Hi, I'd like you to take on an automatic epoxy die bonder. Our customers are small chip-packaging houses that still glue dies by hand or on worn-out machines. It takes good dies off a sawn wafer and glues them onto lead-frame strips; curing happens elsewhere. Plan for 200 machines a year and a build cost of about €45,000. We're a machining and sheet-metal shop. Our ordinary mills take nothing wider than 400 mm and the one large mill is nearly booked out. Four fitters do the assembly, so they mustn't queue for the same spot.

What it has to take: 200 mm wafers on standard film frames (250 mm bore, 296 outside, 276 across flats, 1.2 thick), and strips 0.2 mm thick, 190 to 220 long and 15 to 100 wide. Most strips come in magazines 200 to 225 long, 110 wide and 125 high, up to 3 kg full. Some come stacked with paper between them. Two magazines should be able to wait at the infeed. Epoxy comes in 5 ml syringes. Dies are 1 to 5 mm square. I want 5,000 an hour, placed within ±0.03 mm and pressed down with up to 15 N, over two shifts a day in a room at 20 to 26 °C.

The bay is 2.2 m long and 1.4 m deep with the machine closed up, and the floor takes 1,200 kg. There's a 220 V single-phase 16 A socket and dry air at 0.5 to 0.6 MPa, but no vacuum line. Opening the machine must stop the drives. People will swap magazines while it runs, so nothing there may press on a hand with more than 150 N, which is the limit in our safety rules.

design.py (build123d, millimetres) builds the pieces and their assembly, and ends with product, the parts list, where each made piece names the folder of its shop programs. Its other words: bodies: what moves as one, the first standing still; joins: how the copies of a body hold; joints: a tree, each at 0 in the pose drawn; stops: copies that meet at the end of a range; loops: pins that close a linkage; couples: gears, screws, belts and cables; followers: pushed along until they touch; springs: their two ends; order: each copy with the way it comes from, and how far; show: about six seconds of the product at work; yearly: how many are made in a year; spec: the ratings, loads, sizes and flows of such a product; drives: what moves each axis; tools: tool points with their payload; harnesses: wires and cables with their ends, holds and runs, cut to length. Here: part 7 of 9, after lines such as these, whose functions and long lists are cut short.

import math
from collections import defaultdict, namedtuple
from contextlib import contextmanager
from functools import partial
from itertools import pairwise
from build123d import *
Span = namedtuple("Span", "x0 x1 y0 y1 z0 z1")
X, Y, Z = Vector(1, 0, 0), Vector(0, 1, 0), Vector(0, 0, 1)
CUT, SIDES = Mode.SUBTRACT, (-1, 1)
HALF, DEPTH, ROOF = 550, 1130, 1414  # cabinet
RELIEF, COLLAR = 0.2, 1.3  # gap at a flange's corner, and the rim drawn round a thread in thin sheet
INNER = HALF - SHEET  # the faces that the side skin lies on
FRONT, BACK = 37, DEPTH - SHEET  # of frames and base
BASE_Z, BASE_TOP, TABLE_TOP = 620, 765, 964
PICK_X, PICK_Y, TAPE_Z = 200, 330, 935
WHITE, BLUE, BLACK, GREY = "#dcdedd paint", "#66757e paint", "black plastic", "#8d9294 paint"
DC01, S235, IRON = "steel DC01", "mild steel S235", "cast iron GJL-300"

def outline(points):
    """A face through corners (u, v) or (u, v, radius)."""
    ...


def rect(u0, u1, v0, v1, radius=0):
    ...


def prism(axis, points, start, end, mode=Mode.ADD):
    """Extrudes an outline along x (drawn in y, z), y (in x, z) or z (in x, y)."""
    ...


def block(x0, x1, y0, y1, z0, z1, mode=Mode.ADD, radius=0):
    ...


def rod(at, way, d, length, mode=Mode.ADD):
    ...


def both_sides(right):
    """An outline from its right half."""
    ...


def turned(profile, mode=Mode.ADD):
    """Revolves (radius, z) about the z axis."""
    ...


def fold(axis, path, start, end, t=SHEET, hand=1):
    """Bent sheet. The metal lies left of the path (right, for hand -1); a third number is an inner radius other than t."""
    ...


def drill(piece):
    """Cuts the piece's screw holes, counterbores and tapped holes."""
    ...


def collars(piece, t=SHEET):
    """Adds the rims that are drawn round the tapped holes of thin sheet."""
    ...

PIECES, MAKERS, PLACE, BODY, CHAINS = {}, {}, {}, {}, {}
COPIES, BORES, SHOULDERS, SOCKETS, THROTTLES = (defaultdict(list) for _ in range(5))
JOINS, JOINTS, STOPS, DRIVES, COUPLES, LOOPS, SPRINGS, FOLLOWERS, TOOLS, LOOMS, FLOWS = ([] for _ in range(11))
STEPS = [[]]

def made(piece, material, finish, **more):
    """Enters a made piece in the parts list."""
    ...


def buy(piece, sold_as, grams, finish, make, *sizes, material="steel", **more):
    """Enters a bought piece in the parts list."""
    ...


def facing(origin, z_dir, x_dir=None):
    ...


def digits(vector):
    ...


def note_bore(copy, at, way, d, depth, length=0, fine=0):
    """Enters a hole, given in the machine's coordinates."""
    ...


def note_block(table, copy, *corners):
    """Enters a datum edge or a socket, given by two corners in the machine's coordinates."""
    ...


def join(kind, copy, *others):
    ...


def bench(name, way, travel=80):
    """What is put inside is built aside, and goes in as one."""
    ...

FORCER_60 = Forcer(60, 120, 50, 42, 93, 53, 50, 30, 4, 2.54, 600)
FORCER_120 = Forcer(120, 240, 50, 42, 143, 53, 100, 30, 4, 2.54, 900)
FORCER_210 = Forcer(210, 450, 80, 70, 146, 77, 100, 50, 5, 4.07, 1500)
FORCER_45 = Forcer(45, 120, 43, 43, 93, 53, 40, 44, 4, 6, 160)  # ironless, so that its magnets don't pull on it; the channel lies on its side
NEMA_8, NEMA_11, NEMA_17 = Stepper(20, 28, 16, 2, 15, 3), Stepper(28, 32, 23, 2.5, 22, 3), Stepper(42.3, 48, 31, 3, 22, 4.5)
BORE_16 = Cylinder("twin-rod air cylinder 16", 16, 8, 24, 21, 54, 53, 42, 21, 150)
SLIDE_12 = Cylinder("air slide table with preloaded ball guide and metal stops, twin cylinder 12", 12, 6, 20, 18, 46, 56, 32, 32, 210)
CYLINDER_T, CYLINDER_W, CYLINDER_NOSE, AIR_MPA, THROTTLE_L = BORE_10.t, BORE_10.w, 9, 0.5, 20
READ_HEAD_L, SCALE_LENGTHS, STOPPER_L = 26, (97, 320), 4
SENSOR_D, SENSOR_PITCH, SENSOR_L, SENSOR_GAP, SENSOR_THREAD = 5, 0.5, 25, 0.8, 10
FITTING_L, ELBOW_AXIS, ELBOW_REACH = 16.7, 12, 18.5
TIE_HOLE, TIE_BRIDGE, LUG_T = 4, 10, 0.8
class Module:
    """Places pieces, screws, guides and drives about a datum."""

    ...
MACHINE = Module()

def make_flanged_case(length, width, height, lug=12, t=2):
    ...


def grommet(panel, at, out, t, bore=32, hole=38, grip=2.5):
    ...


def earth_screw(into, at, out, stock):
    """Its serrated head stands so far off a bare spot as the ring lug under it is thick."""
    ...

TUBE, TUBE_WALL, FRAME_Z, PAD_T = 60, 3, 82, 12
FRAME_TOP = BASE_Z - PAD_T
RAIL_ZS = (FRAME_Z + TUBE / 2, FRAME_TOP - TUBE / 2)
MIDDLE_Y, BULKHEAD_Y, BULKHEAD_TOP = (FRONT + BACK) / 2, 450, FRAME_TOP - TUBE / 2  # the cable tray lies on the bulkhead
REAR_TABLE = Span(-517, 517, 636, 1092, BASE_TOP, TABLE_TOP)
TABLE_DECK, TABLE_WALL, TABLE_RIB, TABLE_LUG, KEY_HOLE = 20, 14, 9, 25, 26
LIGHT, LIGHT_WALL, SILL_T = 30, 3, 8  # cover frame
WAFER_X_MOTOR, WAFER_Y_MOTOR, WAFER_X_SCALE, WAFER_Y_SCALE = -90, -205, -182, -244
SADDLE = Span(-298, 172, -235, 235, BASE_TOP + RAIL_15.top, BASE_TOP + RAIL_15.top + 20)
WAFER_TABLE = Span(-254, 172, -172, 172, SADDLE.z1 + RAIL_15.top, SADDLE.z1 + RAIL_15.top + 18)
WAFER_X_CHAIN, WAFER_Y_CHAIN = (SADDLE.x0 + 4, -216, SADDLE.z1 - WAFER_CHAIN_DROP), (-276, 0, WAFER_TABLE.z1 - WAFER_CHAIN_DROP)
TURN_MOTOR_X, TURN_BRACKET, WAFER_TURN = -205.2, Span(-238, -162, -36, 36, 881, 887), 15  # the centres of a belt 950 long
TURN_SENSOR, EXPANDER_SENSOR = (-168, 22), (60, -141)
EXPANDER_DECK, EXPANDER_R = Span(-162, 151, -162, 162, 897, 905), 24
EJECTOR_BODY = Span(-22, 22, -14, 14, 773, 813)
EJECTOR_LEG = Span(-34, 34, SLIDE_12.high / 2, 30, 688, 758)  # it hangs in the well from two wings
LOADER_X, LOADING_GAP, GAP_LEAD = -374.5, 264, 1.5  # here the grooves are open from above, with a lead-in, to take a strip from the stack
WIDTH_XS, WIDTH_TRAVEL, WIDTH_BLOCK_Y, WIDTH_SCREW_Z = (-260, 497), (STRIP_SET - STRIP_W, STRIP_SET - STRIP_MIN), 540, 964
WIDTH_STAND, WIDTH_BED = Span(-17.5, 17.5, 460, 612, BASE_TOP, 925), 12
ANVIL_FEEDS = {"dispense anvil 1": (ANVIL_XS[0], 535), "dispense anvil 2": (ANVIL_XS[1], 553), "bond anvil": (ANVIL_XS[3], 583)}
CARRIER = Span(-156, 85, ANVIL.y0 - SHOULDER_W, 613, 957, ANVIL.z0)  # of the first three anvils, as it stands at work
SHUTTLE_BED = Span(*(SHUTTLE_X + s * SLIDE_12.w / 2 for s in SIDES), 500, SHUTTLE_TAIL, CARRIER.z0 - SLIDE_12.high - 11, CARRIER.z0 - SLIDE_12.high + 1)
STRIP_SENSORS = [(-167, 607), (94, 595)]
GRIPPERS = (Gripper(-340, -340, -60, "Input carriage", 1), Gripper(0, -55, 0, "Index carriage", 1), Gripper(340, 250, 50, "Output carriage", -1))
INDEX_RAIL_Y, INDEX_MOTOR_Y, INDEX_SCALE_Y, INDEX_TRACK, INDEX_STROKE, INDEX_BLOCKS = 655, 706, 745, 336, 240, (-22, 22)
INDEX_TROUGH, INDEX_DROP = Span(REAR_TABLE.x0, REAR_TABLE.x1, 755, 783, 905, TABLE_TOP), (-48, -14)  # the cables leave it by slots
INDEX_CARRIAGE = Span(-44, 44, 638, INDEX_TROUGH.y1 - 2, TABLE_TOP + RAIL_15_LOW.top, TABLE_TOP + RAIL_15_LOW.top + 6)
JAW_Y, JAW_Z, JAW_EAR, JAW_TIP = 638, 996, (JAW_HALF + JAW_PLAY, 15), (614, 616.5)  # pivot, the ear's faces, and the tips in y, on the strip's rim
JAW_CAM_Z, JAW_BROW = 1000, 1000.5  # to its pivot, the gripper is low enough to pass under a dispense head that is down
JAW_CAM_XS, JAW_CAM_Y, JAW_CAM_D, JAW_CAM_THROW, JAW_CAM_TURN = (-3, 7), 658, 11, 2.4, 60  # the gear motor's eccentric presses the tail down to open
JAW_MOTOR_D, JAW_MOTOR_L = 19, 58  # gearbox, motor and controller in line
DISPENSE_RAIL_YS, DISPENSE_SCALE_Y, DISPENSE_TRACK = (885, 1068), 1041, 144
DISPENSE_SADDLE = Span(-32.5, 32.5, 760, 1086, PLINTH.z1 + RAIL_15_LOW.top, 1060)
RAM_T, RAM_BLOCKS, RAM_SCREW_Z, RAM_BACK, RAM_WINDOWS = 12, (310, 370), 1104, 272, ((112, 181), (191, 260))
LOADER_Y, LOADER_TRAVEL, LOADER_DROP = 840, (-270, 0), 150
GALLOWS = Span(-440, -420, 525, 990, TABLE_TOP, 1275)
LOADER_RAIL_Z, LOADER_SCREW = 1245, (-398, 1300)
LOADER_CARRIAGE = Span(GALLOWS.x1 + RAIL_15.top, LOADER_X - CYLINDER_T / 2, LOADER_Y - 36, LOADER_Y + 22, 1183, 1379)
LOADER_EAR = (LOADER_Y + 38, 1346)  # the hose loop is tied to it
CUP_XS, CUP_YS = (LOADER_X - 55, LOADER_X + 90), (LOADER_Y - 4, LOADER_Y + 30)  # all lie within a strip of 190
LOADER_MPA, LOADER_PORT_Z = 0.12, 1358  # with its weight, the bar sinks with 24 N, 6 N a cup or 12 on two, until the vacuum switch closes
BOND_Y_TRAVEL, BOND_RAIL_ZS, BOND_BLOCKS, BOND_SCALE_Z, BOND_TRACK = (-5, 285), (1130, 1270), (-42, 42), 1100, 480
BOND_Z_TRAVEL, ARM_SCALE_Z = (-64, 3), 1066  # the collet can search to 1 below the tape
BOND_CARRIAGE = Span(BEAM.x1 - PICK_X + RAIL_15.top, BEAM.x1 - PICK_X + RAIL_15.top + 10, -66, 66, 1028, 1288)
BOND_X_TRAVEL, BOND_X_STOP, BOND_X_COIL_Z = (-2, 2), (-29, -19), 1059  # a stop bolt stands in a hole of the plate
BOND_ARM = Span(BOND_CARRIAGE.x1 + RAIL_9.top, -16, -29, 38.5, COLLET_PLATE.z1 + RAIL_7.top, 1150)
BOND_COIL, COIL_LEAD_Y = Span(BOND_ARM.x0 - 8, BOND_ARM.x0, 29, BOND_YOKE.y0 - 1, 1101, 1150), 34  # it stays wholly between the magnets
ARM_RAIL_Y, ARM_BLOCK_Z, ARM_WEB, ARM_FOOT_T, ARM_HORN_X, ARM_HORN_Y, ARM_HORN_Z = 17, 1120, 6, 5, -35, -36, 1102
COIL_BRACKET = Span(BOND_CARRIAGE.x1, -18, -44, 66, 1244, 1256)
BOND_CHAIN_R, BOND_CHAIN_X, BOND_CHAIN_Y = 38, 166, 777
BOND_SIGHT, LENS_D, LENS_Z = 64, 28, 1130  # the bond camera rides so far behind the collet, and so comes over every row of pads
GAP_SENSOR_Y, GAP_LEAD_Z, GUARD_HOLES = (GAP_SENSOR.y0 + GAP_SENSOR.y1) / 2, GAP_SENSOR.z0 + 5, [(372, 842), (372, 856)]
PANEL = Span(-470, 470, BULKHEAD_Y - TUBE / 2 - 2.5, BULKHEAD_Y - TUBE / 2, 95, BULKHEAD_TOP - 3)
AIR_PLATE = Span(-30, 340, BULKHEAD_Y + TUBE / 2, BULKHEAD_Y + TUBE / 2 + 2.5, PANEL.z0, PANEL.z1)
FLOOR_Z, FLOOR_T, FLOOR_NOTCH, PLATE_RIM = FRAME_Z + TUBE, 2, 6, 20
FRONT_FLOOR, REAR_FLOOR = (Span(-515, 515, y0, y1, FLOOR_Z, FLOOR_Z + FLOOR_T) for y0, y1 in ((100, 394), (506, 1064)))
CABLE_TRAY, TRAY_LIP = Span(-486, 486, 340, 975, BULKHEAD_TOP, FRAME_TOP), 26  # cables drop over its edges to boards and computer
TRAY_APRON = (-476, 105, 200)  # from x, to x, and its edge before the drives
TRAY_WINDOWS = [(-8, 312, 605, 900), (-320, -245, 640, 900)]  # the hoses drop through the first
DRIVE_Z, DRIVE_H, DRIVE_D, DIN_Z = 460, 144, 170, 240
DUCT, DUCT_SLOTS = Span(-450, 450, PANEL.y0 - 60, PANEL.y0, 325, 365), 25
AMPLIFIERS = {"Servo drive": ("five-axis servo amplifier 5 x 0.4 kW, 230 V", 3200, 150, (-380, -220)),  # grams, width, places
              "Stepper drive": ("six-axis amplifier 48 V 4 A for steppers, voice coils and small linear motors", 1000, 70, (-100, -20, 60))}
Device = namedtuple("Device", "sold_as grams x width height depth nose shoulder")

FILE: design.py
DEVICES = {"Supply 48 V": Device("rail power supply 48 V 10 A 480 W", 1040, -400, 85, 125, 126, 110, 120),
           "Contactor": Device("contactor 3-pole 25 A with mirror contact, coil 24 V DC", 254, -312.5, 45, 85, 95, 51, 73),
           "Mains terminals": Device("rail terminal block 4 mm2, 20 ways with earth and bridges", 220, -200, 125, 56, 45, 20, 42),
           "Mains filter": Device("rail mains filter 250 V 16 A", 380, -100, 50, 100, 70, 70, 45),
           "Breaker": Device("circuit breaker 2-pole C13 400 V", 136, -50, 35.6, 85, 66, 45, 49),
           "Supply 24 V": Device("rail power supply 24 V 10 A 240 W", 750, 12.5, 60, 125, 126, 110, 120),
           "Control terminals": Device("rail terminal block 2.5 mm2, 32 ways with bridges", 260, 175, 170, 50, 45, 20, 42),
           "Safety relay": Device("safety relay 24 V, two channels, monitored start", 260, 312.5, 45, 100, 113, 80, 100)}
Board = namedtuple("Board", "x width pitch")  # pitch: of the harnesses' plugs
BOARDS, BOARD_H, BOARD_T, BOARD_SEAT = {"Signal board": Board(205, 190, 8.5), "Power board": Board(370, 130, 10)}, 120, 1.6, 18.5
BOARD_PLUGS = {"Signal board": {}, "Power board": {}, "Head board": {}}  # filled as the harnesses are laid
Manifold = namedtuple("Manifold", "sold_as grams x stations pitch")  # the first station holds the plug
MANIFOLDS = {"Valve manifold": Manifold("valve manifold with eleven 5/2 solenoid valves 24 V 1 W", 950, 75, 12, 12.5),
             "Vacuum manifold": Manifold("manifold of six vacuum generators with supply and blow-off valves 24 V, -88 kPa", 850, 245, 7, 18)}
MANIFOLD_Z, MANIFOLD_W, MANIFOLD_H = 470, 70, 55
COMPUTER = Span(-435, -105, 580, 980, REAR_FLOOR.z1, REAR_FLOOR.z1 + 177)
ISOLATOR_AT, GLAND_AT, AIR_INLET_AT, MAIN_EARTH_Z, MAINS_WAY = (60, 430), (60, 220), (330, 220), 170, (-62, PANEL.y0, 167)
INLET_PLATE, INLET_T = Span(ISOLATOR_AT[0] - 45, ISOLATOR_AT[0] + 45, BACK - 30, BACK - 0.5, FLOOR_Z, FRAME_TOP - TUBE), 2.5
KNOB_WINDOW, GLAND_NOTCH = 70, 30  # in the rear panel


@made("Inlet plate", DC01, WHITE)
def make_inlet_plate():
    """Welded to the frame, and earthed. It carries all that is live, so that the rear panel comes off without a mains wire."""
    p = INLET_PLATE
    with BuildPart() as part:
        fold("z", [(p.x1, p.y0), (p.x1, p.y1), (p.x0, p.y1), (p.x0, p.y0)], p.z0, p.z1, INLET_T)
        for (x, z), d in ((ISOLATOR_AT, 12), (GLAND_AT, 20.5)):
            rod((x, p.y1, z), -Y, d, INLET_T, CUT)
        drill("Inlet plate")
    return part.part


def floor_tray(f):
    """Lies on the side rails; between them, both long edges are turned down."""
    half, notch = INNER - TUBE - 2 * FLOOR_NOTCH, FLOOR_NOTCH
    fold("x", [(f.y1, f.z1 - PLATE_RIM), (f.y1, f.z1), (f.y0, f.z1), (f.y0, f.z1 - PLATE_RIM)], -half, half, FLOOR_T)
    block(*f._replace(y0=f.y0 + notch, y1=f.y1 - notch))


@made("Front floor", DC01, WHITE)
def make_front_floor():
    with BuildPart() as part:
        floor_tray(FRONT_FLOOR)
    return part.part


@made("Rear floor", DC01, WHITE)
def make_rear_floor():
    with BuildPart() as part:
        floor_tray(REAR_FLOOR)
        collars("Rear floor", FLOOR_T)
        drill("Rear floor")
    return part.part


@made("Mounting plate", "galvanised steel DX51D", "zinc steel")
def make_mounting_plate():
    p = PANEL
    with BuildPart() as part:
        fold("z", [(p.x1, p.y1 - PLATE_RIM), (p.x1, p.y1), (p.x0, p.y1), (p.x0, p.y1 - PLATE_RIM)], p.z0, p.z1, p.y1 - p.y0)
        drill("Mounting plate")
    return part.part


@made("Air plate", DC01, GREY)
def make_air_plate():
    p = AIR_PLATE
    with BuildPart() as part:
        fold("z", [(p.x0, p.y0 + PLATE_RIM), (p.x0, p.y0), (p.x1, p.y0), (p.x1, p.y0 + PLATE_RIM)], p.z0, p.z1, p.y1 - p.y0)
        drill("Air plate")
    return part.part


@made("Cable tray", "galvanised steel DX51D", "zinc steel")
def make_cable_tray():
    """Hangs on the side rails. The edges that cables pass are turned down."""
    c, (x0, x1, apron), notch = CABLE_TRAY, TRAY_APRON, 10
    front, rear, low = c.y0 + notch, c.y1 - notch, c.z0 - 15
    with BuildPart() as part:
        fold("y", [(c.x0 - TRAY_LIP, c.z1), (c.x0, c.z1), (c.x0, c.z0), (c.x1, c.z0), (c.x1, c.z1), (c.x1 + TRAY_LIP, c.z1)], front, rear, FLOOR_T)
        for edge, start, end in ((apron, x0, x1), (c.y0, x1 + FLOOR_NOTCH, -x0)):
            fold("x", [(edge, low), (edge, c.z0), (front, c.z0)], start, end, FLOOR_T)
        fold("x", [(rear, c.z0), (c.y1, c.z0), (c.y1, low)], x0, -x0, FLOOR_T)
        for window in TRAY_WINDOWS:
            block(*window, c.z0, c.z1, CUT, 15)
        drill("Cable tray")
    return part.part


def bare_board(piece):
    half = BOARDS[piece].width / 2
    block(-half, half, -BOARD_H / 2, BOARD_H / 2, 0, BOARD_T, radius=2)


@made("Signal board", "FR4", "#1f7a4a plastic")
def make_signal_board():
    with BuildPart() as part:
        bare_board("Signal board")
    return part.part


@made("Power board", "FR4", "#1f7a4a plastic")
def make_power_board():
    with BuildPart() as part:
        bare_board("Power board")
    return part.part


def make_board_carrier(length):
    """The boards lie on two ledges and a rib, under the barbs of its walls."""
    edge, floor, seat, catch = BOARD_H / 2, BOARD_SEAT - 9, BOARD_SEAT, BOARD_SEAT + BOARD_T + 0.05
    with BuildPart() as carrier:
        right = [*rail_foot(edge + 1.7), (edge + 1.7, catch + 3), (edge + 0.6, catch + 3), (edge - 0.6, catch), (edge + 0.1, catch), (edge + 0.1, floor),
                 (edge - 0.9, floor), (edge - 0.9, seat), (edge - 2.5, seat), (edge - 2.5, floor), (1, floor), (1, seat)]
        prism("x", both_sides(right), -length / 2, length / 2)
    return carrier.part


def make_din_rail(length):
    with BuildPart() as rail:
        right = [(13.5, 0), (13.5, 6.5), (17.5, 6.5), (17.5, 7.5), (12.5, 7.5), (12.5, 1)]
        prism("x", right + [(-u, v) for u, v in right[::-1]], -length / 2, length / 2)
    return rail.part


def rail_foot(half):
    """Half of the back of a unit that snaps onto a top-hat rail 35 x 7.5."""
    return [(17.6, 7.5), (17.6, 6.45), (17, 6.45), (17.6, 3), (half, 3)]


def make_din_device(width, height, depth, nose, shoulder):
    with BuildPart() as device:
        prism("x", both_sides([*rail_foot(height / 2), (height / 2, shoulder), (nose / 2, shoulder), (nose / 2, depth + 7.5)]), -width / 2, width / 2)
    return device.part


def make_amplifier(width):
    with BuildPart() as case:
        prism("x", both_sides([*rail_foot(DRIVE_H / 2), (DRIVE_H / 2, DRIVE_D)]), -width / 2, width / 2)
    return case.part


def make_duct(length):
    with BuildPart() as duct:
        prism("x", [(-20, 0), (20, 0), (20, 60), (18, 60), (18, 2), (-18, 2), (-18, 60), (-20, 60)], -length / 2, length / 2)
        extrude([Pos(x, 0, 14) * outline(rect(-4, 4, -21, 21)) for x in range(25 - length // 2, length // 2, 25)], 50, dir=Z, mode=CUT)
    return duct.part


def make_fan():
    with BuildPart() as fan:
        block(-60, 60, -60, 60, 0, 25, radius=5)
        turned(rect(21, 57.8, 0, 25), CUT)
        block(-59, 59, -2, 2, 0, 4)
        block(-2, 2, -59, 59, 0, 4)
    return fan.part


def make_isolator_knob():
    with BuildPart() as knob:
        block(-32, 32, -32, 32, 0, 6, radius=4)
        rod((0, 0, -INLET_T), Z, 10, INLET_T)
        rod((0, 0, 6), Z, 38, 8)
        block(-5, 5, -22, 22, 14, 32, radius=3)
    return knob.part


def make_regulator():
    """It hangs outside the rear panel, where it is read, set and drained; its outlet goes through the panel."""
    with BuildPart() as unit:
        block(-55, 20, -20, 20, 0, 50, radius=4)
        block(-43, -33, 20, 38, 10, 50, radius=2)  # shut-off handle
        rod((-55, 0, 30), X, 8, 16, CUT)  # air inlet, push-in 8
        rod((0, 20, 30), Y, 30, 48)
        rod((0, -20, 30), -Y, 36, 68)
        rod((0, 0, 50), Z, 36, 20)
    return unit.part


def make_manifold(stations, pitch, width, height):
    half = stations * pitch / 2
    with BuildPart() as manifold:
        block(-half - 14, half + 14, -width / 2, width / 2, 0, 20)
        extrude([Pos(pitch * (k + 0.5) - half, 0, 20) * outline(rect(0.5 - pitch / 2, pitch / 2 - 0.5, 4 - width / 2, width / 2 + 14))
                for k in range(stations)], height - 20, dir=Z)
    return manifold.part


def fit_mounting_plate():
    m, y, t = MACHINE, PANEL.y0, PANEL.y1 - PANEL.y0
    plate = m.put("Mounting plate")
    length, z = DUCT.x1 - DUCT.x0, (DUCT.z0 + DUCT.z1) / 2
    duct = buy("Cable duct", f"slotted cable duct 40 x 60, {length} long", 380, "#8f9496 plastic", make_duct, length, material="PVC")
    m.screws(4, {m.put(duct, -Y, at=facing((0, y, z), -Y)): 2}, plate, [(x, y, z) for x in (-300, 300)], -Y, t, button=True)
    buy("DIN rail", f"top-hat rail 35 x 7.5, {length} long", 300, "zinc steel", make_din_rail, length)
    for z in (DRIVE_Z, DIN_Z):
        m.screws(4, {m.put("DIN rail", -Y, at=facing((0, y, z), -Y)): 1}, plate, [(x, y, z) for x in (-346, 15, 400)], -Y, t, button=True)
    upper, rail = COPIES["DIN rail"]
    for piece, (sold_as, grams, width, places) in AMPLIFIERS.items():
        buy(piece, f"{sold_as}, for top-hat rail, {width} x {DRIVE_H} x {DRIVE_D}", grams, "#3b3e42 plastic", make_amplifier, width, material="aluminium")
        join("snap", upper, *(m.put(piece, -Y, at=facing((x, y, DRIVE_Z), -Y)) for x in places))
    for piece, (sold_as, grams, x, *sizes) in DEVICES.items():
        join("snap", m.put(buy(piece, sold_as, grams, "#b9bcbc plastic", make_din_device, *sizes, material="PA6"), -Y, at=facing((x, y, DIN_Z), -Y)),
                rail)
    x0, x1 = (board.x + s * board.width / 2 for s, board in zip(SIDES, BOARDS.values()))
    carrier = m.put(buy("Board carrier", f"snap-in board carrier profile for top-hat rail and boards {BOARD_H} wide, {x1 - x0:g} long", 210, "#3f7d55 plastic",
            make_board_carrier, x1 - x0, material="PVC"), -Y, at=facing(((x0 + x1) / 2, y, DRIVE_Z), -Y))
    join("snap", carrier, upper)
    for piece, board in BOARDS.items():
        join("snap", m.put(piece, -Y, at=facing((board.x, y - BOARD_SEAT, DRIVE_Z), -Y)), carrier)
    grommet(plate, MAINS_WAY, -Y, t)
    return plate


def fit_manifolds(plate):
    m, y, t = MACHINE, AIR_PLATE.y1, AIR_PLATE.y1 - AIR_PLATE.y0
    for piece, (sold_as, grams, x, stations, pitch) in MANIFOLDS.items():
        unit = m.put(buy(piece, sold_as, grams, "aluminium", make_manifold, stations, pitch, MANIFOLD_W, MANIFOLD_H, material="aluminium"), Y,
                at=facing((x, y, MANIFOLD_Z), Y, -X))
        m.screws(4, {unit: 20}, plate, [(x + s * (stations * pitch / 2 + 7), y, MANIFOLD_Z) for s in SIDES], Y, t, 4)


def fit_cabinet():
    m, c = MACHINE, COMPUTER
    for piece in ("Front floor", "Rear floor"):
        floor = m.put(piece, [Z * (PLATE_RIM + 2), X * 1100])
        join("weld", floor, *COPIES["Frame side rail"][::2])
    plate = m.put("Air plate", [Y * 4.5, Z * 600])
    join("weld", plate, "Frame cross rail-5", "Bulkhead rail-1")
    fit_manifolds(plate)
    middle = Vector((c.x0 + c.x1) / 2, (c.y0 + c.y1) / 2, c.z0)
    computer = m.put(buy("Computer", "industrial computer 230 V 300 W with fieldbus and frame-grabber cards and a fused monitor outlet", 11000,
            "#c8c8c0 paint", make_flanged_case, c.x1 - c.x0, c.y1 - c.y0, c.z1 - c.z0), Y, at=Pos(middle), travel=600)
    m.screws(4, {computer: 2}, floor, [middle + Vector(140, 206.5) * s for s in SIDES], Z, FLOOR_T + COLLAR, button=True)
    with bench("mounting plate", [-Y * 4.5, Z * 600]):
        plate = fit_mounting_plate()
    for z, beam in ((RAIL_ZS[0], "Frame cross rail-5"), (BULKHEAD_TOP - TUBE / 4, "Bulkhead rail-1")):
        m.screws(5, {plate: PANEL.y1 - PANEL.y0}, beam, [(455 * s, PANEL.y1, z) for s in SIDES], -Y, TUBE_WALL, button=True)
    tray = m.put("Cable tray")
    for s, rail in zip(SIDES, COPIES["Frame side rail"][1::2]):
        m.screws(4, {tray: FLOOR_T}, rail, [(s * (CABLE_TRAY.x1 + 17), MIDDLE_Y, FRAME_TOP)], Z, TUBE_WALL, button=True)
    earth_screw("Inlet plate-1", (INLET_PLATE.x0, INLET_PLATE.y0 + 12, MAIN_EARTH_Z), -X, INLET_T)


# ---------------------------------------------------------------- harnesses: how cables and hoses are stated

# Each module has one harness. It comes down through the base, is tied to the cable tray, and crosses the tray in a lane of its own
# to the edges over the amplifiers, the boards, the valves and the computer.

Cord = namedtuple("Cord", "kind d colours", defaults=[()])
CORES = ("brown", "white", "green", "yellow", "grey", "pink", "blue", "red", "black", "violet", "orange", "grey-pink", "red-blue")
PHASES, MAINS = ("black", "brown", "grey", "green-yellow", "red", "white"), ("brown", "blue", "green-yellow")
MOTOR_CABLE, BRAKED_CABLE = Cord("4x0.34 screened FEP 600 V chain cable", 4.2, PHASES), Cord("6x0.5 screened 600 V cable", 7.2, PHASES)
ENCODER_CABLE, STEPPER_CABLE = Cord("8x0.08 screened twisted-pair chain cable", 3.2, CORES), Cord("4x0.25 screened FEP chain cable", 3.6, CORES)
SENSOR_CABLE, PAIR_CABLE = Cord("3x0.14 chain cable", 2.8, ("brown", "black", "blue")), Cord("2x0.25 grey chain cable", 3, CORES)
PHASE_CABLE = Cord("3x0.25 screened FEP chain cable", 3.2, PHASES)
FOUR_CORE, SIX_CORE, VALVE_CABLE = Cord("4x0.25 cable", 4.3, CORES), Cord("6x0.25 cable", 5.1, CORES), Cord("14x0.25 cable", 7.1, CORES)
USB_CABLE, BUS_CABLE, MAINS_CORD = Cord("USB cable", 3), Cord("Cat6", 4), Cord("3x1.5 cable", 7.1, MAINS)
HOSE, SUPPLY_HOSE = Cord("blue PU hose 4x2.5", 4), Cord("blue PU hose 8x5", 8)
Single = namedtuple("Single", "size d")
FINE_WIRE, SIGNAL_WIRE, CONTROL_WIRE = Single("AWG28", 0.8), Single("0.34 mm2 flex", 1.6), Single("0.75 mm2 flex", 2.3)
FEED_WIRE, POWER_WIRE, MAINS_WIRE = Single("AWG16", 2.9), Single("1.5 mm2 flex", 3), Single("2.5 mm2 flex", 3.7)
Plug = namedtuple("Plug", "stands socket", defaults=[None])  # how far it stands out, and its socket along the row, across it and deep
PLUGS = {"D-sub 9": Plug(34, (18, 9.5, 6)), "D-sub 15": Plug(34, (26.5, 9.5, 6)), "pluggable 5.08 6": Plug(10, (31, 15.5, 8)),
        "RJ45": Plug(22, (12, 8, 13)), "USB-A": Plug(24, (12.5, 5, 12)), "HDMI": Plug(30, (14.5, 5, 9)), "C13": Plug(44, (25.5, 17.5, 3)),
        "M12 power 6": Plug(46), "M12 8": Plug(40), "JST PHD 2x6": Plug(3), "ring M4": Plug(11), "ferrule": Plug(5), "screw": Plug(2),
        "solder": Plug(1), "lead": Plug(0), "fitting": Plug(0), "open": Plug(0)}
MATED = {"XH": 9.8, "VH": 16.5, "PH": 8}  # height of a JST pair over its board
BEND, TRAY_Z, TIE_BACK, LANE_Y, LANE_PITCH = 20, CABLE_TRAY.z0 + FLOOR_T, 15, 415, 4
FRONT_LANDING, SIDE_LANDING = 375, 750  # in y: rows of ties that a hand reaches under the base
Outlet = namedtuple("Outlet", "face out edge turn")  # in y: a unit's face, the tray's edge over it, and where a cable turns down
AMPLIFIER_OUTLET, BOARD_OUTLET = Outlet(PANEL.y0 - DRIVE_D, -Y, TRAY_APRON[2], 178), Outlet(PANEL.y0 - BOARD_SEAT - BOARD_T, -Y, CABLE_TRAY.y0, 318)
AIR_OUTLET, COMPUTER_OUTLET = Outlet(AIR_PLATE.y1 + MANIFOLD_H, Y, TRAY_WINDOWS[0][2], 628), Outlet(COMPUTER.y1, Y, CABLE_TRAY.y1, 1055)
PLUG_ROWS, PLUG_MARGIN = (30, -48), 15  # on the boards: harnesses in the upper row, the panel's wires in the lower
SERVO_AXES = ("input lift", "index 1", "index 2", "index 3", "output lift", "wafer x", "wafer y", "dispense 1 x", "dispense 2 x", "bond y")
STEPPER_AXES = ("width 1", "loader y", "input reach", "dispense 1 y", "dispense 2 y", "collet turn",
                "wafer turn", "expander", "needle cam", "width 2", "output reach")
COIL_AXES = ("dispense 1 z", "dispense 2 z", "bond z", "bond x")
VALVES = ("pusher", "input feed", "input clamp", "loader z", "anvils", "anvil shuttle", "ejector lift", "output clamp", "output feed", "controller 1",
          "controller 2")
VACUUMS = ("loader cups", *ANVIL_FEEDS, "ejector cap", "collet")
COMPUTER_PORTS = ("fieldbus", "serial", "keyboard", "mouse", "screen", "monitor mains", "camera 1", "camera 2", "head camera 1", "head camera 2")


class Node:
    """An end or a hold. Runs start at `at` along `way`; in a tie, the bundle lies off the piece toward `lift`."""

    def __init__(self, key, entry, at, way, lift=Vector()):
        self.key, self.entry, self.at, self.way, self.lift, self.nets = key, entry, at, way, lift, []


def net(*words):
    return "_".join(words).upper().replace(" ", "_")


def place(copy, *at):
    """A point of a piece, in the machine's coordinates."""
    return (PLACE[copy] * Pos(*at)).position


def rounded(corners, radius):
    """The points where a way through the corners bends, and its length."""
    points, length = [], sum((b - a).length for a, b in pairwise(corners))
    for k in range(1, len(corners) - 1):
        corner, back, on = corners[k], corners[k - 1] - corners[k], corners[k + 1] - corners[k]
        half = (math.pi - math.radians(back.get_angle(on))) / 2
        if half > 0.01:
            leg = min(radius * math.tan(half), back.length / (1.05 if k == 1 else 2.05), on.length / (1.05 if k == len(corners) - 2 else 2.05))
            r, back, on = leg / math.tan(half), back.normalized(), on.normalized()
            arc = [corner + back * leg, corner + (back + on).normalized() * (r / math.cos(half) - r), corner + on * leg]
            points += arc[1:] if points and (arc[0] - points[-1]).length < 5 else arc
            length -= 2 * (leg - r * half)
    return points, length


class Loom(Module):
    """A harness, laid after the last step so far, or after the copy named."""

    def __init__(self, name, x=0, y=0, after=None):
        super().__init__(x, y)
        self.name, self.after, self.landing, self.lane = name, after or STEPS[0][-1]["put"][0], None, None
        self.ends, self.holds, self.spans, self.wires, self.cables, self.strands, self.known = [], [], [], [], [], [], {}
        LOOMS.append(self)

    def end(self, on, at, out, by="lead", row=None, **more):
        """An end at a point in the machine's coordinates. The socket of a plug is cut in its unit."""
        at, (stands, socket) = Vector(at), PLUGS[by]
        if socket:
            half = row * (socket[0] / 2) + row.cross(out) * (socket[1] / 2)
            note_block(SOCKETS, on, at + half, at - half - out * socket[2])
        entry = {"on": on, "by": by, "at": digits(at), "out": digits(out), **({"row": digits(row)} if row else {}), **more}
        self.ends.append(Node(f"X{len(self.ends) + 1}", entry, at + out * stands + (row * 2 if by == "ring M4" else Vector()), out))
        return self.ends[-1]

    def header(self, board, family, x, y, turn=0, ref=None):
        """A JST plug at a place on a board; the board takes its connectors and their nets from here."""
        plugs, out = BOARD_PLUGS[board.rpartition("-")[0]], Plane(PLACE[board]).z_dir
        ref = ref or f"J{len(plugs) + 1}"
        self.ends.append(Node(f"X{len(self.ends) + 1}", {"board": board, "ref": ref, "fitted_in_place": True,
                "keyed": "marked with its socket's number"}, place(board, x, y, BOARD_T + MATED[family]), out))
        plugs[ref] = family, x, y, turn, self.ends[-1].nets
        return self.ends[-1]

    def hold(self, entry, at, along, lift=Vector()):
        self.holds.append(Node(f"H{len(self.holds) + 1}", entry, at, along, lift))
        return self.holds[-1]

    def tie(self, to, at, out, along, stock=0):
        """A cable tie through two holes in a plate that is `stock` thick, or else round a bar."""
        if stock:
            self.tie_holes(to, at, out, out.cross(along), stock)
        return self.hold({"tie": to}, self.point(at), along, out)

    def edge_tie(self, to, at, out, along, stock):
        """A cable tie through one hole beside the edge of a plate."""
        across = out.cross(along)
        note_bore(to, self.point(at) - out * 1.5 * TIE_HOLE + across * (stock / 2), -across, TIE_HOLE, stock)
        return self.tie(to, at, out, along)

    def stuck(self, on, at, out, along):
        """Taped to a face that has no room behind it for a tie."""
        return self.hold({"by": "tape", "on": on}, self.point(at), along, out)

    def fork(self, at, along):
        return self.hold({}, self.point(at), along)

    def run(self, *way, bend=BEND, **how):
        """Ends and holds in turn, with the corners of the way between them. Gives the last."""
        stops = [k for k, item in enumerate(way) if isinstance(item, Node)]
        self.spans += [(way[i], [self.point(corner) for corner in way[i + 1:j]], way[j], bend, how) for i, j in pairwise(stops)]
        return way[-1]

    def through_chain(self, body, *way, **how):
        """Along a way to the fixed end of the chain that feeds a body, and on to its moving end."""
        chain = CHAINS[body]
        first = self.run(*way, self.hold({"tie": chain.bed}, chain.start, chain.along), **how)
        second = self.hold({"tie": chain.bracket}, chain.end, chain.along)
        self.spans.append((first, chain.length, second, 0, {"chain": True}))
        return second

    def tray_tie(self, x, y):
        return self.tie("Cable tray-1", Vector(x, y, TRAY_Z) - self.datum, Z, Y, FLOOR_T)

    def land(self, x, y):
        self.lane = LANE_Y + LANE_PITCH * sum(loom.landing is not None for loom in LOOMS)
        self.landing = self.tray_tie(x, y)
        return self.landing

    def drop(self, outlet, end):
        """Over the tray to the edge above an end, and down to it."""
        x, y, z = round(end.at.X - 0.1, -1), outlet.edge - outlet.out.Y * TIE_BACK, TRAY_Z
        if not self.landing:
            self.known[x, y] = self.land(x, y)
        if (x, y) not in self.known:
            start = self.landing.at
            lane = [Vector(u, self.lane, z) - self.datum for u in (start.X, x) if abs(x - start.X) > 80 or (start.Y < self.lane) == (y < self.lane)]
            self.known[x, y] = self.run(self.landing, *lane, self.tray_tie(x, y), bend=40, **{"in": "Cable tray-1"})
        return self.run(self.known[x, y], *(Vector(u, outlet.turn, w) - self.datum for u, w in ((x, z), (end.at.X, end.at.Z))), end)

    def plug(self, unit, outlet, x, z, by, **more):
        return self.drop(outlet, self.end(unit, (x, outlet.face, z), outlet.out, by, Z, keyed="marked with its socket's name", **more))

    def amplifier(self, piece, k, x, z, by):
        return self.plug(f"{piece}-{k + 1}", AMPLIFIER_OUTLET, AMPLIFIERS[piece][3][k] + x, DRIVE_Z + z, by, fitted_in_place=True)

    def computer(self, port, by, **more):
        return self.plug("Computer-1", COMPUTER_OUTLET, COMPUTER.x1 - 125 + 20 * (COMPUTER_PORTS.index(port) // 2),
                COMPUTER.z1 - 35 - 50 * (COMPUTER_PORTS.index(port) % 2), by, **more)

    def board(self, piece):
        """The harness's one plug on a board."""
        if piece not in self.known:
            column = sum(y == PLUG_ROWS[0] for _, _, y, *_ in BOARD_PLUGS[piece].values())
            self.known[piece] = self.drop(BOARD_OUTLET,
                    self.header(f"{piece}-1", "XH", PLUG_MARGIN + BOARDS[piece].pitch * column - BOARDS[piece].width / 2, PLUG_ROWS[0], 90))
        return self.known[piece]

    def mouth(self, unit, at, out, d=HOSE.d):
        """A push-in port of a bought unit."""
        note_bore(unit, Vector(at), -out, d, 8)
        return self.end(unit, at, out, "fitting")

    def station(self, piece, k, port):
        return self.drop(AIR_OUTLET, self.mouth(f"{piece}-1", (station_x(piece, k), AIR_OUTLET.face, MANIFOLD_Z + 30 - 25 * port), Y))

    def cable(self, cord, a, b, nets=(), amps=0.05):
        """Its cores take the next free pins of both ends."""
        cores = [[name, str(len(a.nets) + k), str(len(b.nets) + k), colour, amps * (name != "PE")]
                for k, (name, colour) in enumerate(zip(nets, cord.colours), 1)]
        self.cables.append({"kind": cord.kind, "d": cord.d, "from": a.key, "to": b.key, **({"cores": cores} if cores else {})})
        self.strands.append((a, b, cord.d))
        a.nets += [name.partition(">")[0] for name in nets]
        b.nets += [name.rpartition(">")[2] for name in nets]

    def singles(self, wire, a, b, colours, amps):
        """A wire for each net of {net: colour}."""
        for name, colour in colours.items():
            a.nets.append(name)
            b.nets.append(name)
            self.wires.append([name, f"{a.key}.{len(a.nets)}", f"{b.key}.{len(b.nets)}", f"{wire.size} {colour}", amps * (name != "PE")])
            self.strands.append((a, b, wire.d))

    def encoder(self, axis, plug, end):
        self.cable(ENCODER_CABLE, plug, end, [net(axis, core) for core in ("5V", "0V", "A+", "A-", "B+", "B-", "Z+", "Z-")], 0.1)

    def servo(self, axis, motor, encoder, cord=MOTOR_CABLE):
        k, slot = divmod(SERVO_AXES.index(axis), 5)
        nets = [*(net(axis, phase) for phase in "UVW"), "PE", *(net(axis, pole) for pole in ("brake+", "brake-") if cord is BRAKED_CABLE)]
        self.cable(cord, self.amplifier("Servo drive", k, 30 * slot - 60, 45, "pluggable 5.08 6"), motor, nets, 2)
        self.encoder(axis, self.amplifier("Servo drive", k, 30 * slot - 60, -5, "D-sub 9"), encoder)

    def step_motor(self, axis, motor, closed_loop=True):
        k, slot = divmod(STEPPER_AXES.index(axis), 6)
        plug = self.amplifier("Stepper drive", k, 20 * (slot // 2) - 20, 42 - 50 * (slot % 2), "D-sub 15")
        self.cable(STEPPER_CABLE, plug, motor, [net(axis, pole) for pole in ("U1", "U2", "V1", "V2")], 1.7)
        if closed_loop:
            self.encoder(axis, plug, motor)

    def coil_plug(self, axis):
        slot = COIL_AXES.index(axis)
        return self.amplifier("Stepper drive", 2, 20 * (slot % 3) - 20, 42 - 50 * (slot // 3), "D-sub 15")

    def coil(self, axis, motor):
        plug = self.coil_plug(axis)
        self.cable(PAIR_CABLE, plug, motor, [net(axis, pole) for pole in ("coil+", "coil-")], 1.5)
        self.cable(ENCODER_CABLE, plug, motor, [net(axis, core) for core in ("exc+", "exc-", "sig+", "sig-")])

    def pnp(self, name, sensor):
        self.cable(SENSOR_CABLE, self.board("Signal board"), sensor, ["SENSE", net("in", name), "GND"])

    def load(self, name, end, amps):
        """A load on 24 V, whose return the power board switches."""
        self.cable(PAIR_CABLE, self.board("Power board"), end, ["AUX", net("out", name)], amps)

    def camera(self, name, end):
        self.cable(ENCODER_CABLE, self.computer(name, "D-sub 9", fitted_in_place=True), end,
                [net(name, core) for core in ("12V", "0V", "data+", "data-", "clock+", "clock-", "trigger+", "trigger-")], 0.25)

    def vacuum(self, name, end, port=0):
        self.cable(HOSE, self.station("Vacuum manifold", VACUUMS.index(name) + 1, port), end)

    def valve(self, axis, ports, reeds):
        for k, port in enumerate(ports):
            self.cable(HOSE, self.station("Valve manifold", VALVES.index(axis) + 1, k), port)
        self.cable(SENSOR_CABLE, self.board("Signal board"), reeds, ["SENSE", net("in", axis, "back"), net("in", axis, "out")])

    def air_cylinder(self, axis, at, out, row, start, *corners):
        """From a hold to a cylinder's two ports, and to the lead of its reed switches between them."""
        case = driver(axis)
        a, reeds, b = (self.run(start, *corners[:-1], Vector(corners[-1]) + row * offset, enter(case, self.point(at) + row * offset, out))
                for enter, offset in ((self.mouth, -12), (self.end, 0), (self.mouth, 12)))
        self.valve(axis, (a, b), reeds)

    def throttled_cylinder(self, axis, start, *corners):
        """The same, for a cylinder with a valve in each port."""
        case = driver(axis)
        valves = THROTTLES[case]
        middle, out = (place(valves[0], 0, 0, 0) + place(valves[1], 0, 0, 0)) / 2, Plane(PLACE[valves[0]]).z_dir
        ports = [self.run(start, *corners[:-1], Vector(corners[-1]) + place(valve, 0, 0, 0) - middle,
                self.end(valve, place(valve, 0, 0, THROTTLE_L), out, "fitting")) for valve in valves]
        self.valve(axis, ports, self.run(start, *corners, self.end(case, middle, out)))

    def elbow(self, copy):
        return self.end(copy, place(copy, ELBOW_REACH, 0, ELBOW_AXIS), Plane(PLACE[copy]).x_dir, "fitting")

    def tail(self, sensor):
        return self.end(sensor, place(sensor, 0, 0, -SENSOR_L), -Plane(PLACE[sensor]).z_dir)

    def motor_lead(self, motor, out, size=NEMA_17, rise=5, **how):
        return self.end(motor, place(motor, 0, 0, rise - size.length) + out * (size.size / 2), out, **how)

    def head_lead(self, head, out):
        return self.end(head, place(head, 0, 0, 7) + out * (READ_HEAD_L / 2), out)

    def centres(self):
        """Where the middle of the bundle lies at each end and hold."""
        back, squares = {self.ends[0]: [self.ends[0]]}, defaultdict(float)
        for _ in self.spans:
            for a, _, b, *_ in self.spans:
                for here, there in ((a, b), (b, a)):
                    if here in back and there not in back:
                        back[there] = [there, *back[here]]
        for a, b, d in self.strands:
            for node in {*back[a]} ^ {*back[b]} | {next(node for node in back[a] if node in back[b])}:
                squares[node] += d * d
        return {node: node.at + node.lift * (0.6 * math.sqrt(squares[node])) for node in back}

    def entry(self):
        centre, runs = self.centres(), []

        def lead_in(node, toward, bend):
            on = toward - centre[node]
            way = node.way if node in self.ends or on.dot(node.way) > 0 else -node.way
            return [centre[node] + way * min(bend, on.length / 3)] * (on.get_angle(way) > 12)

        def lifted(corner, *ties):
            """A corner on the face that a tie is on lies as far off it as the bundle does."""
            return next((corner + centre[tie] - tie.at for tie in ties if tie.lift.length and abs((corner - tie.at).dot(tie.lift)) < 0.01), corner)

        for a, corners, b, bend, how in self.spans:
            points, length = [], corners
            if bend:
                corners = [lifted(corner, b, a) for corner in corners]
                way = [centre[a], *corners, centre[b]]
                points, length = rounded([way[0], *lead_in(a, way[1], bend), *corners, *lead_in(b, way[-2], bend), way[-1]], bend)
            runs.append({"via": [a.key, math.ceil(length), *([round(v, 1) for v in point] for point in points), b.key], **how})
        return {"name": self.name, "after": self.after, "ends": {end.key: end.entry for end in self.ends}, "runs": runs,
                "holds": {hold.key: {**hold.entry, "at": [round(v, 1) for v in centre[hold]], "along": digits(hold.way)} for hold in self.holds},
                "wires": self.wires, "cables": self.cables}


def driver(axis, part=0):
    """The case of the motor or cylinder of an axis, or its moving part."""
    return next(drive["by"][part] for drive in DRIVES if drive["joint"] == axis)


def chain_start(body):
    return CHAINS[body].start


def station_x(piece, k):
    unit = MANIFOLDS[piece]
    return unit.x + unit.pitch * (k - (unit.stations - 1) / 2)




def wire_ejector():
    w, y, lead = Loom("Ejector", PICK_X, PICK_Y), EJECTOR_LEG.y0 - SLIDE_12.t / 2, EJECTOR_BODY.y1 + NEMA_11.length - 5
    fork = w.run(w.land(PICK_X, FRONT_LANDING), (0, 0, TRAY_Z), w.fork((0, 0, 622), Z), bend=35)
    w.air_cylinder("ejector lift", (0, y, EJECTOR_LEG.z0), -Z, X, fork, (0, y, 664))
    motor = w.motor_lead("Needle motor-1", -Z, NEMA_11, by="JST PHD 2x6", row=X, fitted_in_place=True)
    w.step_motor("needle cam", w.run(fork, (0, 0, 645), (0, lead + 14, 665), motor, bend=30))
    w.vacuum("ejector cap", w.run(fork, (0, 0, 642), (0, -70, 667), (0, -26, 727), w.elbow("Air elbow-1"), bend=35))


def wire_wafer_table():
    w, s, t, d = Loom("Wafer table", PICK_X, PICK_Y), SADDLE, WAFER_TABLE, EXPANDER_DECK
    saddle, table, deck, y = "Wafer saddle-1", "Wafer table-1", "Expander deck-1", WAFER_X_CHAIN[1]
    first = w.through_chain("wafer x", w.land(20, 250), (-180, -170, TRAY_Z), (-225, y, 690), (-225, y, chain_start("wafer x").Z), bend=35,
            cover="ties")
    edge = w.run(first, (-250, y, first.at.Z), (-228, s.y0 - 8, 818),
            *(w.edge_tie(saddle, (u, s.y0, s.z0 + 10), -Y, X, s.z1 - s.z0) for u in (-185, -100)))
    coil = w.end(driver("wafer x", 1), w.point((-40, WAFER_X_MOTOR - FORCER_120.coil_w / 2, s.z0 - 5)), -Y)
    w.servo("wafer x", w.run(edge, (-40, s.y0 - 12, s.z0 - 6), coil),
            w.run(edge, (-55, s.y0 - 12, s.z0 - 6), (-50, WAFER_X_SCALE, s.z0 - 7), w.head_lead("Read head 28-1", -X)))
    x = WAFER_Y_CHAIN[0]
    second = w.through_chain("wafer y", first, (-246, y, first.at.Z), (-246, -172, 821), (x, -140, 820),
            w.tie(saddle, (x, -75, WAFER_Y_CHAIN[2]), Z, Y, WAFER_Y_CHAIN[2] - s.z0), bend=28)
    coil = w.end(driver("wafer y", 1), w.point((WAFER_Y_MOTOR, -FORCER_120.coil_l / 2, t.z0 - 7)), -Y)
    w.servo("wafer y", w.run(second, (x, -58, 867), (x, -98, 835), (WAFER_Y_MOTOR, -98, 834), coil),
            w.run(second, (x, -62, 867), (-272, -72, 836), (WAFER_Y_SCALE, -62, 834), w.head_lead("Read head 28-2", -Y)))
    w.step_motor("wafer turn", w.run(second, (x, -50, 868), (TURN_MOTOR_X, -62, 930), w.motor_lead("Turn motor-1", -Y)), False)
    top = w.run(second, w.tie(table, (-242, -80, t.z1), Z, Y, t.z1 - t.z0))
    w.pnp("wafer turn", w.run(top, (-242, -108, 861), (TURN_SENSOR[0], -108, 861), w.tie(table, (TURN_SENSOR[0], -40, t.z1), Z, Y, t.z1 - t.z0),
            (*TURN_SENSOR, 861), w.tail("Home sensor-1")))
    y = d.y0 + 10
    turning = w.run(top, (-242, -190, 863), (-165, y - 19, 890), *(w.tie(deck, (u, y, d.z0), -Z, X, d.z1 - d.z0) for u in (-85, 5)), bend=40)
    w.step_motor("expander", w.run(turning, (40, y - 2, d.z0), (70, y - 4, 866), w.motor_lead("Expander motor-1", -X, rise=14)), False)
    w.pnp("expander", w.run(turning, (25, y, 893), (38, EXPANDER_SENSOR[1], 881), (*EXPANDER_SENSOR, 881), w.tail("Home sensor-2")))

def wire_anvils():
    w, wall, z, bed = Loom("Anvils"), REAR_TABLE.y0, (CARRIER.z0 + CARRIER.z1) / 2, SHUTTLE_BED

    def tie(x, height=835, along=X):
        return w.tie("Rear table-1", (x, wall, height), -Y, along, TABLE_WALL + 8)

    foot = w.run(w.land(-210, 570), (-210, 615, TRAY_Z), (-205, 618, 765), tie(-190, 805, Z), bend=30, cover="ties")
    lifted = w.run(foot, (-196, 630, 860), (-190, 622, bed.z0 - 12), w.tie("Shuttle bed-1", (-188, 560, bed.z0), -Z, Y, bed.z1 - bed.z0), bend=35)
    for name, elbow in zip(ANVIL_FEEDS, COPIES["Air elbow"][-2:]):
        end = w.elbow(elbow)
        w.vacuum(name, w.run(lifted, (-180, 520, 896), (end.at.X, end.at.Y - 22, 896), end.at + end.way * 28, end, bend=28))
    sensor = w.tail("Presence sensor-1")
    w.pnp("strip 1", w.run(lifted, (-186, 500, bed.z0 - 10), (-150, 490, bed.z0 - 6), (sensor.at.X + 6, sensor.at.Y, bed.z0), sensor, bend=25))
    w.air_cylinder("anvil shuttle", (bed.x0, 520, bed.z1 + SLIDE_12.t / 2), -X, Y, lifted, (-200, 525, bed.z0 - 10), (bed.x0 - 16, 520, bed.z0 - 6))
    left = w.run(foot, (-190, wall, 835), tie(-140), bend=30)
    middle = w.run(left, tie(-65, 815))
    w.throttled_cylinder("anvils", middle, (0, wall - BORE_16.t / 2, 815))
    right, (x, spot) = w.run(middle, (10, wall, 815), tie(65)), STRIP_SENSORS[1]
    lead = w.end("Presence sensor-2", (x, spot + SENSOR_D / 2, CARRIER.z0 - 2), Y)
    w.pnp("strip 2", w.run(right, (x, 634, 835), tie(x, 875, Z), (x, 634, CARRIER.z0 - 2), lead, bend=25))
    fitting = w.end("Air fitting-1", place("Air fitting-1", 0, 0, FITTING_L), X, "fitting")
    w.vacuum("bond anvil", w.run(right, tie(150), tie(235), (315, 633, 835), tie(315, 895, Z), (315, 633, 955),
            (315, ANVIL_FEEDS["bond anvil"][1], z), fitting))


def wire_indexer():
    y, c = (INDEX_TROUGH.y0 + INDEX_TROUGH.y1) / 2, INDEX_CARRIAGE
    for k, ((middle, stands, crank, piece, hand), x) in enumerate(zip(GRIPPERS, (-385, -38, 326)), 1):
        w, axis, carriage, floor = Loom(f"Index {k}", stands), f"index {k}", f"{piece}-1", INDEX_TROUGH.z0
        fixed = w.run(w.land(x, 715), (x - stands, y, TRAY_Z), (x - stands, y, 800), (middle - stands - 35, y, floor),
                w.tie("Rear table-1", (middle - stands + 5, y, floor), Z, X, TABLE_WALL + 4))
        turn = (middle - stands + INDEX_STROKE / 2) / 2 + 75  # the loop rolls in the trough
        moving = w.run(fixed, (turn, y, floor), (turn, y, c.z0), w.tie(carriage, (20, y, c.z0), -Z, X, c.z1 - c.z0), bend=35, cover="braid")
        coil = w.end(driver(axis, 1), w.point((-38, INDEX_MOTOR_Y + FORCER_45.coil_w / 2 - FORCER_45.track - 1, c.z0 - 4)), Y)
        head = w.end(f"Read head 16-{k}", w.point((-8, INDEX_SCALE_Y + 6, c.z0 - 6)), Y)
        w.servo(axis, w.run(moving, (-38, y, c.z0 - 4), coil, bend=28), w.run(moving, (-8, y, c.z0 - 6), head))
        out = Y.rotate(Axis.X, -35)
        lead = crank + hand * (JAW_EAR[1] + JAW_MOTOR_L - 30)
        motor = w.end(f"Jaw motor-{k}", w.point((lead, JAW_CAM_Y, JAW_CAM_Z)) + out * (JAW_MOTOR_D / 2), out, "solder", X, pitch=2)
        note_bore(carriage, w.point((-22, y - 3, c.z1)), -Z, 12, c.z1 - c.z0)
        w.run(moving, (-18, y + 2, c.z0), (-24, y - 4, c.z1 + 3), w.tie(carriage, (-22, 738, c.z1), Z, Y, c.z1 - c.z0), (-22, 712, c.z1),
                (lead - 6, 696, c.z1), (lead, 675, c.z1), motor)
        w.cable(SENSOR_CABLE, w.board("Power board"), motor, ["VALVE_ON", net("out", f"jaw {k}"), "GND"], 0.25)
        


def wire_gap_sensor(s, name):
    w, k = Loom(f"{name.title()} gap sensor"), (s + 3) // 2
    landing, way, post, face = (430, 488, "Width stand-2", WIDTH_XS[1] + WIDTH_STAND.x0) if s > 0 else (-450, -450, "Short post-2", LIGHT - INNER)
    lead = w.end(f"Gap sensor-{k}", (s * (HALF - 3), GAP_SENSOR_Y, GAP_LEAD_Z), X * -s)
    w.pnp(f"{name} gap", w.run(w.land(landing, FRONT_LANDING), (landing, 325, TRAY_Z), (way, 325, 680), (way, 325, 820), (face - 4 * s, 400, 860),
            w.stuck(post, (face, 480, 860), X * -s, Y), (face - 4 * s, 520, 860),
            w.stuck(f"Side guard-{k}", (s * INNER, 570, 880), X * -s, Y), *((s * (INNER - 20), GAP_SENSOR_Y, z) for z in (895, GAP_LEAD_Z)), lead, bend=12))


def wire_track_stands():
    s = WIDTH_STAND
    for k, (x, landing, way) in enumerate(zip(WIDTH_XS, (-300, 470), (-40, 0)), 1):
        w, stand = Loom(f"Width {k}", x), f"Width stand-{k}"
        note_bore(stand, w.point((9, s.y0, 878)), Y, 8, 30)
        leg = w.run(w.land(landing, FRONT_LANDING), (landing - x, 315, TRAY_Z), (way, 315, 680), (way, 315, 795), (0, 400, 795), (0, s.y0 - 3, 795),
                w.tie(stand, (0, s.y0, 835), -Y, Z, 30))
        w.step_motor(f"width {k}", w.run(leg, w.motor_lead(f"Screw motor-{k}", -Z)))
        w.pnp(f"width {k}", w.run(leg, (9, s.y0 - 14, 878), (9, s.y0 + 32, 878), (12, 512, 878), w.tail(f"Home sensor-{k + 2}"), bend=12))


def wire_stage(k, head):
    w, s, out, saddle = Loom(f"Dispense stage {k}", head.x), DISPENSE_SADDLE, X * head.side, f"Dispense saddle-{k}"
    x, edge, landing = 24 * head.side, 46 * head.side, -80 + 15 * head.side
    tray, rise = w.land(landing, 765), [(landing - head.x, 818, z) for z in (TRAY_Z, 790)]
    front, rear = (w.tie(saddle, (x, y, s.z1), Z, Y, s.z1 - s.z0) for y in (907, 971))
    w.run(tray, *rise, (x, 828, 900), (edge, 828, 1000), (edge, 828, 1066), (x, 880, 1065), front, rear, bend=35, cover="braid")
    w.pnp(f"dispense {k} y", w.run(tray, *rise, (12, 830, 890), w.tail(f"Home sensor-{k + 4}"), bend=35))
    coil = w.end(driver(f"dispense {k} x", 1), w.point((head.side * FORCER_60.coil_l / 2, head.motor_y + 18, s.z0 - 6)), out)
    w.servo(f"dispense {k} x",
            w.run((front, rear)[k - 1], (x, head.motor_y - 8, 1065), *((60 * head.side, head.motor_y + 18, z) for z in (1075, 1040)), coil),
            w.run(rear, (x, 995, 1065), (edge, 1020, 1066), (edge, DISPENSE_SCALE_Y, s.z0 - 7), w.head_lead(f"Read head 16-{k + 3}", out)))
    w.step_motor(f"dispense {k} y", w.run(rear, (x, 995, 1065), (edge, 1030, 1095), (edge, 1083, RAM_SCREW_Z),
            w.motor_lead(driver(f"dispense {k} y"), out)))


def wire_loader():
    w, g, c, gallows = Loom("Loader"), GALLOWS, LOADER_CARRIAGE, "Loader gallows-1"
    x, low, ear = g.x0 - 5, 1226, Vector(c.x0, LOADER_EAR[0] - 8, 1362)

    def tie(y, z, along):
        return w.tie(gallows, (g.x0, y, z), -X, along, g.x1 - g.x0)

    post = w.run(w.land(-340, 925), (-340, 985, TRAY_Z), (-345, 990, 1005), (x - 8, 1022, 1015), (x - 2, 960, 1050), tie(960, 1095, Z),
            tie(960, 1180, Z), bend=35, cover="ties")
    w.step_motor("loader y", w.run(post, (x, 943, LOADER_SCREW[1]), w.motor_lead(driver("loader y"), -X)))
    beam = w.run(post, (x, 960, low), tie(880, low, Y), bend=35)
    w.pnp("loader y", w.run(beam, (x, 855, low), (x - 18, LOADER_Y, 1257), w.tail("Home sensor-7")))
    fan = w.end("Ioniser-2", (g.x0 - 25, g.y0, 1250), Y)
    w.cable(PAIR_CABLE, w.board("Power board"), w.run(beam, tie(740, low, Y), tie(600, low, Y), fan), ["AUX", "GND"], 0.25)
    fixed = w.run(beam, (x, 820, low), (x, 775, 1264), tie(735, 1264, Y), bend=35)
    moving = w.run(fixed, (x - 12, 665, 1264), (c.x0 - 5, 665, ear.Z), w.tie("Loader carriage-1", ear, -X, Y, c.x1 - c.x0), bend=55, cover="braid")
    w.throttled_cylinder("loader z", moving, (c.x0 - 10, 925, ear.Z), (LOADER_X + 5, 925, LOADER_PORT_Z))
    elbow = w.elbow(COPIES["Air elbow"][-1])
    for lay, end in ((w.vacuum, elbow), (w.pnp, w.end("Vacuum switch-1", place("Vacuum switch-1", 0, 0, 22), Z))):
        lay("loader cups", w.run(moving, (c.x0 - 5, 975, ear.Z), (end.at.X, 975, ear.Z), (end.at.X, CUP_YS[1], 1290), end, bend=45))


def wire_bond_head():
    w, c, x = Loom("Bond head", PICK_X, PICK_Y), BOND_CARRIAGE, BOND_CHAIN_X - PICK_X
    table = w.run(w.land(420, 900), (220, 630, TRAY_Z), (135, 625, 700), (125, 625, TABLE_TOP + 14),
            w.tie("Rear table-1", (125, 545, TABLE_TOP), Z, Y, TABLE_DECK), bend=35, cover="braid")
    carried = w.through_chain("bond y", table, (125, 490, TABLE_TOP + 6), (70, 394, 1100),
            *((u, 394, chain_start("bond y").Z) for u in (70, x)), bend=35, cover="braid")
    fork = w.run(carried, (x, -62, carried.at.Z), w.fork((x - 4, -62, 1232), Z), bend=25)
    plate = w.run(fork, w.tie("Bond carriage-1", (c.x1, -55, 1154), X, Z, c.x1 - c.x0))
    scale = w.run(plate, (-48, -58, 1115), w.tie("Bond carriage-1", (c.x1, -42, 1070), X, Z, c.x1 - c.x0), *((-49, v, 1013) for v in (-42, 0)),
            w.end("Read head 10-1", w.point((c.x1 + 3, 0, ARM_SCALE_Z - READ_HEAD_L / 2)), -Z))
    z = COIL_BRACKET.z1 + 18
    w.camera("camera 2", w.run(carried, (x, 26, carried.at.Z), (0, 26, z), w.end("Camera-2", w.point((0, BOND_SIGHT - 14.5, z)), -Y), bend=18))
    coil = w.end(driver("bond y", 1), w.point((c.x0 - 12, -FORCER_210.coil_l / 2, 1175)), -Y)
    w.servo("bond y", w.run(fork, (x - 4, -62, 1205), (x - 8, -112, 1180), (c.x0 - 12, -112, 1175), coil, bend=28),
            w.run(plate, (-48, -58, 1115), (-50, -84, BOND_SCALE_Z), (c.x0 - 7, -84, BOND_SCALE_Z), w.head_lead("Read head 28-3", -Y)))
    web, z = BOND_ARM.x0 + ARM_WEB, (BOND_COIL.z0 + BOND_COIL.z1) / 2
    arm = w.run(plate, (-46, -58, 1125), (-34, -110, 1085), (-28, -68, 1052), w.tie("Bond arm-1", (web, -9, 1085), X, Y, ARM_WEB), bend=30)
    lift, shift = (w.coil_plug(axis) for axis in ("bond z", "bond x"))
    w.cable(PHASE_CABLE, lift, w.run(arm, (-28, 22, 1088), (-14, COIL_LEAD_Y, 1104), (-14, COIL_LEAD_Y, z),
            w.end("Bond Z coil-1", w.point((BOND_COIL.x1, COIL_LEAD_Y, z)), X)), [net("bond z", phase) for phase in "UVW"], 1.6)
    w.encoder("bond z", lift, scale)
    w.cable(ENCODER_CABLE, shift, w.run(arm, (-29, 36, 1087), (-29, 36, BOND_X_COIL_Z), w.end("Bond X magnet-1", w.point((-29, 9.5, BOND_X_COIL_Z)), Y)),
            [net("bond x", core) for core in ("coil+", "coil-", "exc+", "exc-", "sig+", "sig-")], 0.4)
    w.step_motor("collet turn", w.run(arm, (-26, 42, 1083), (0, 42, 1058), w.motor_lead("Collet motor-1", Y, NEMA_8)), False)
    w.vacuum("collet", w.run(arm, (-28, 34, 1087), (-4, 34, 1114), (0, 0, 1114),
            w.end("Collet motor-1", place("Collet motor-1", 0, 0, -NEMA_8.length - 22), Z, "fitting")))
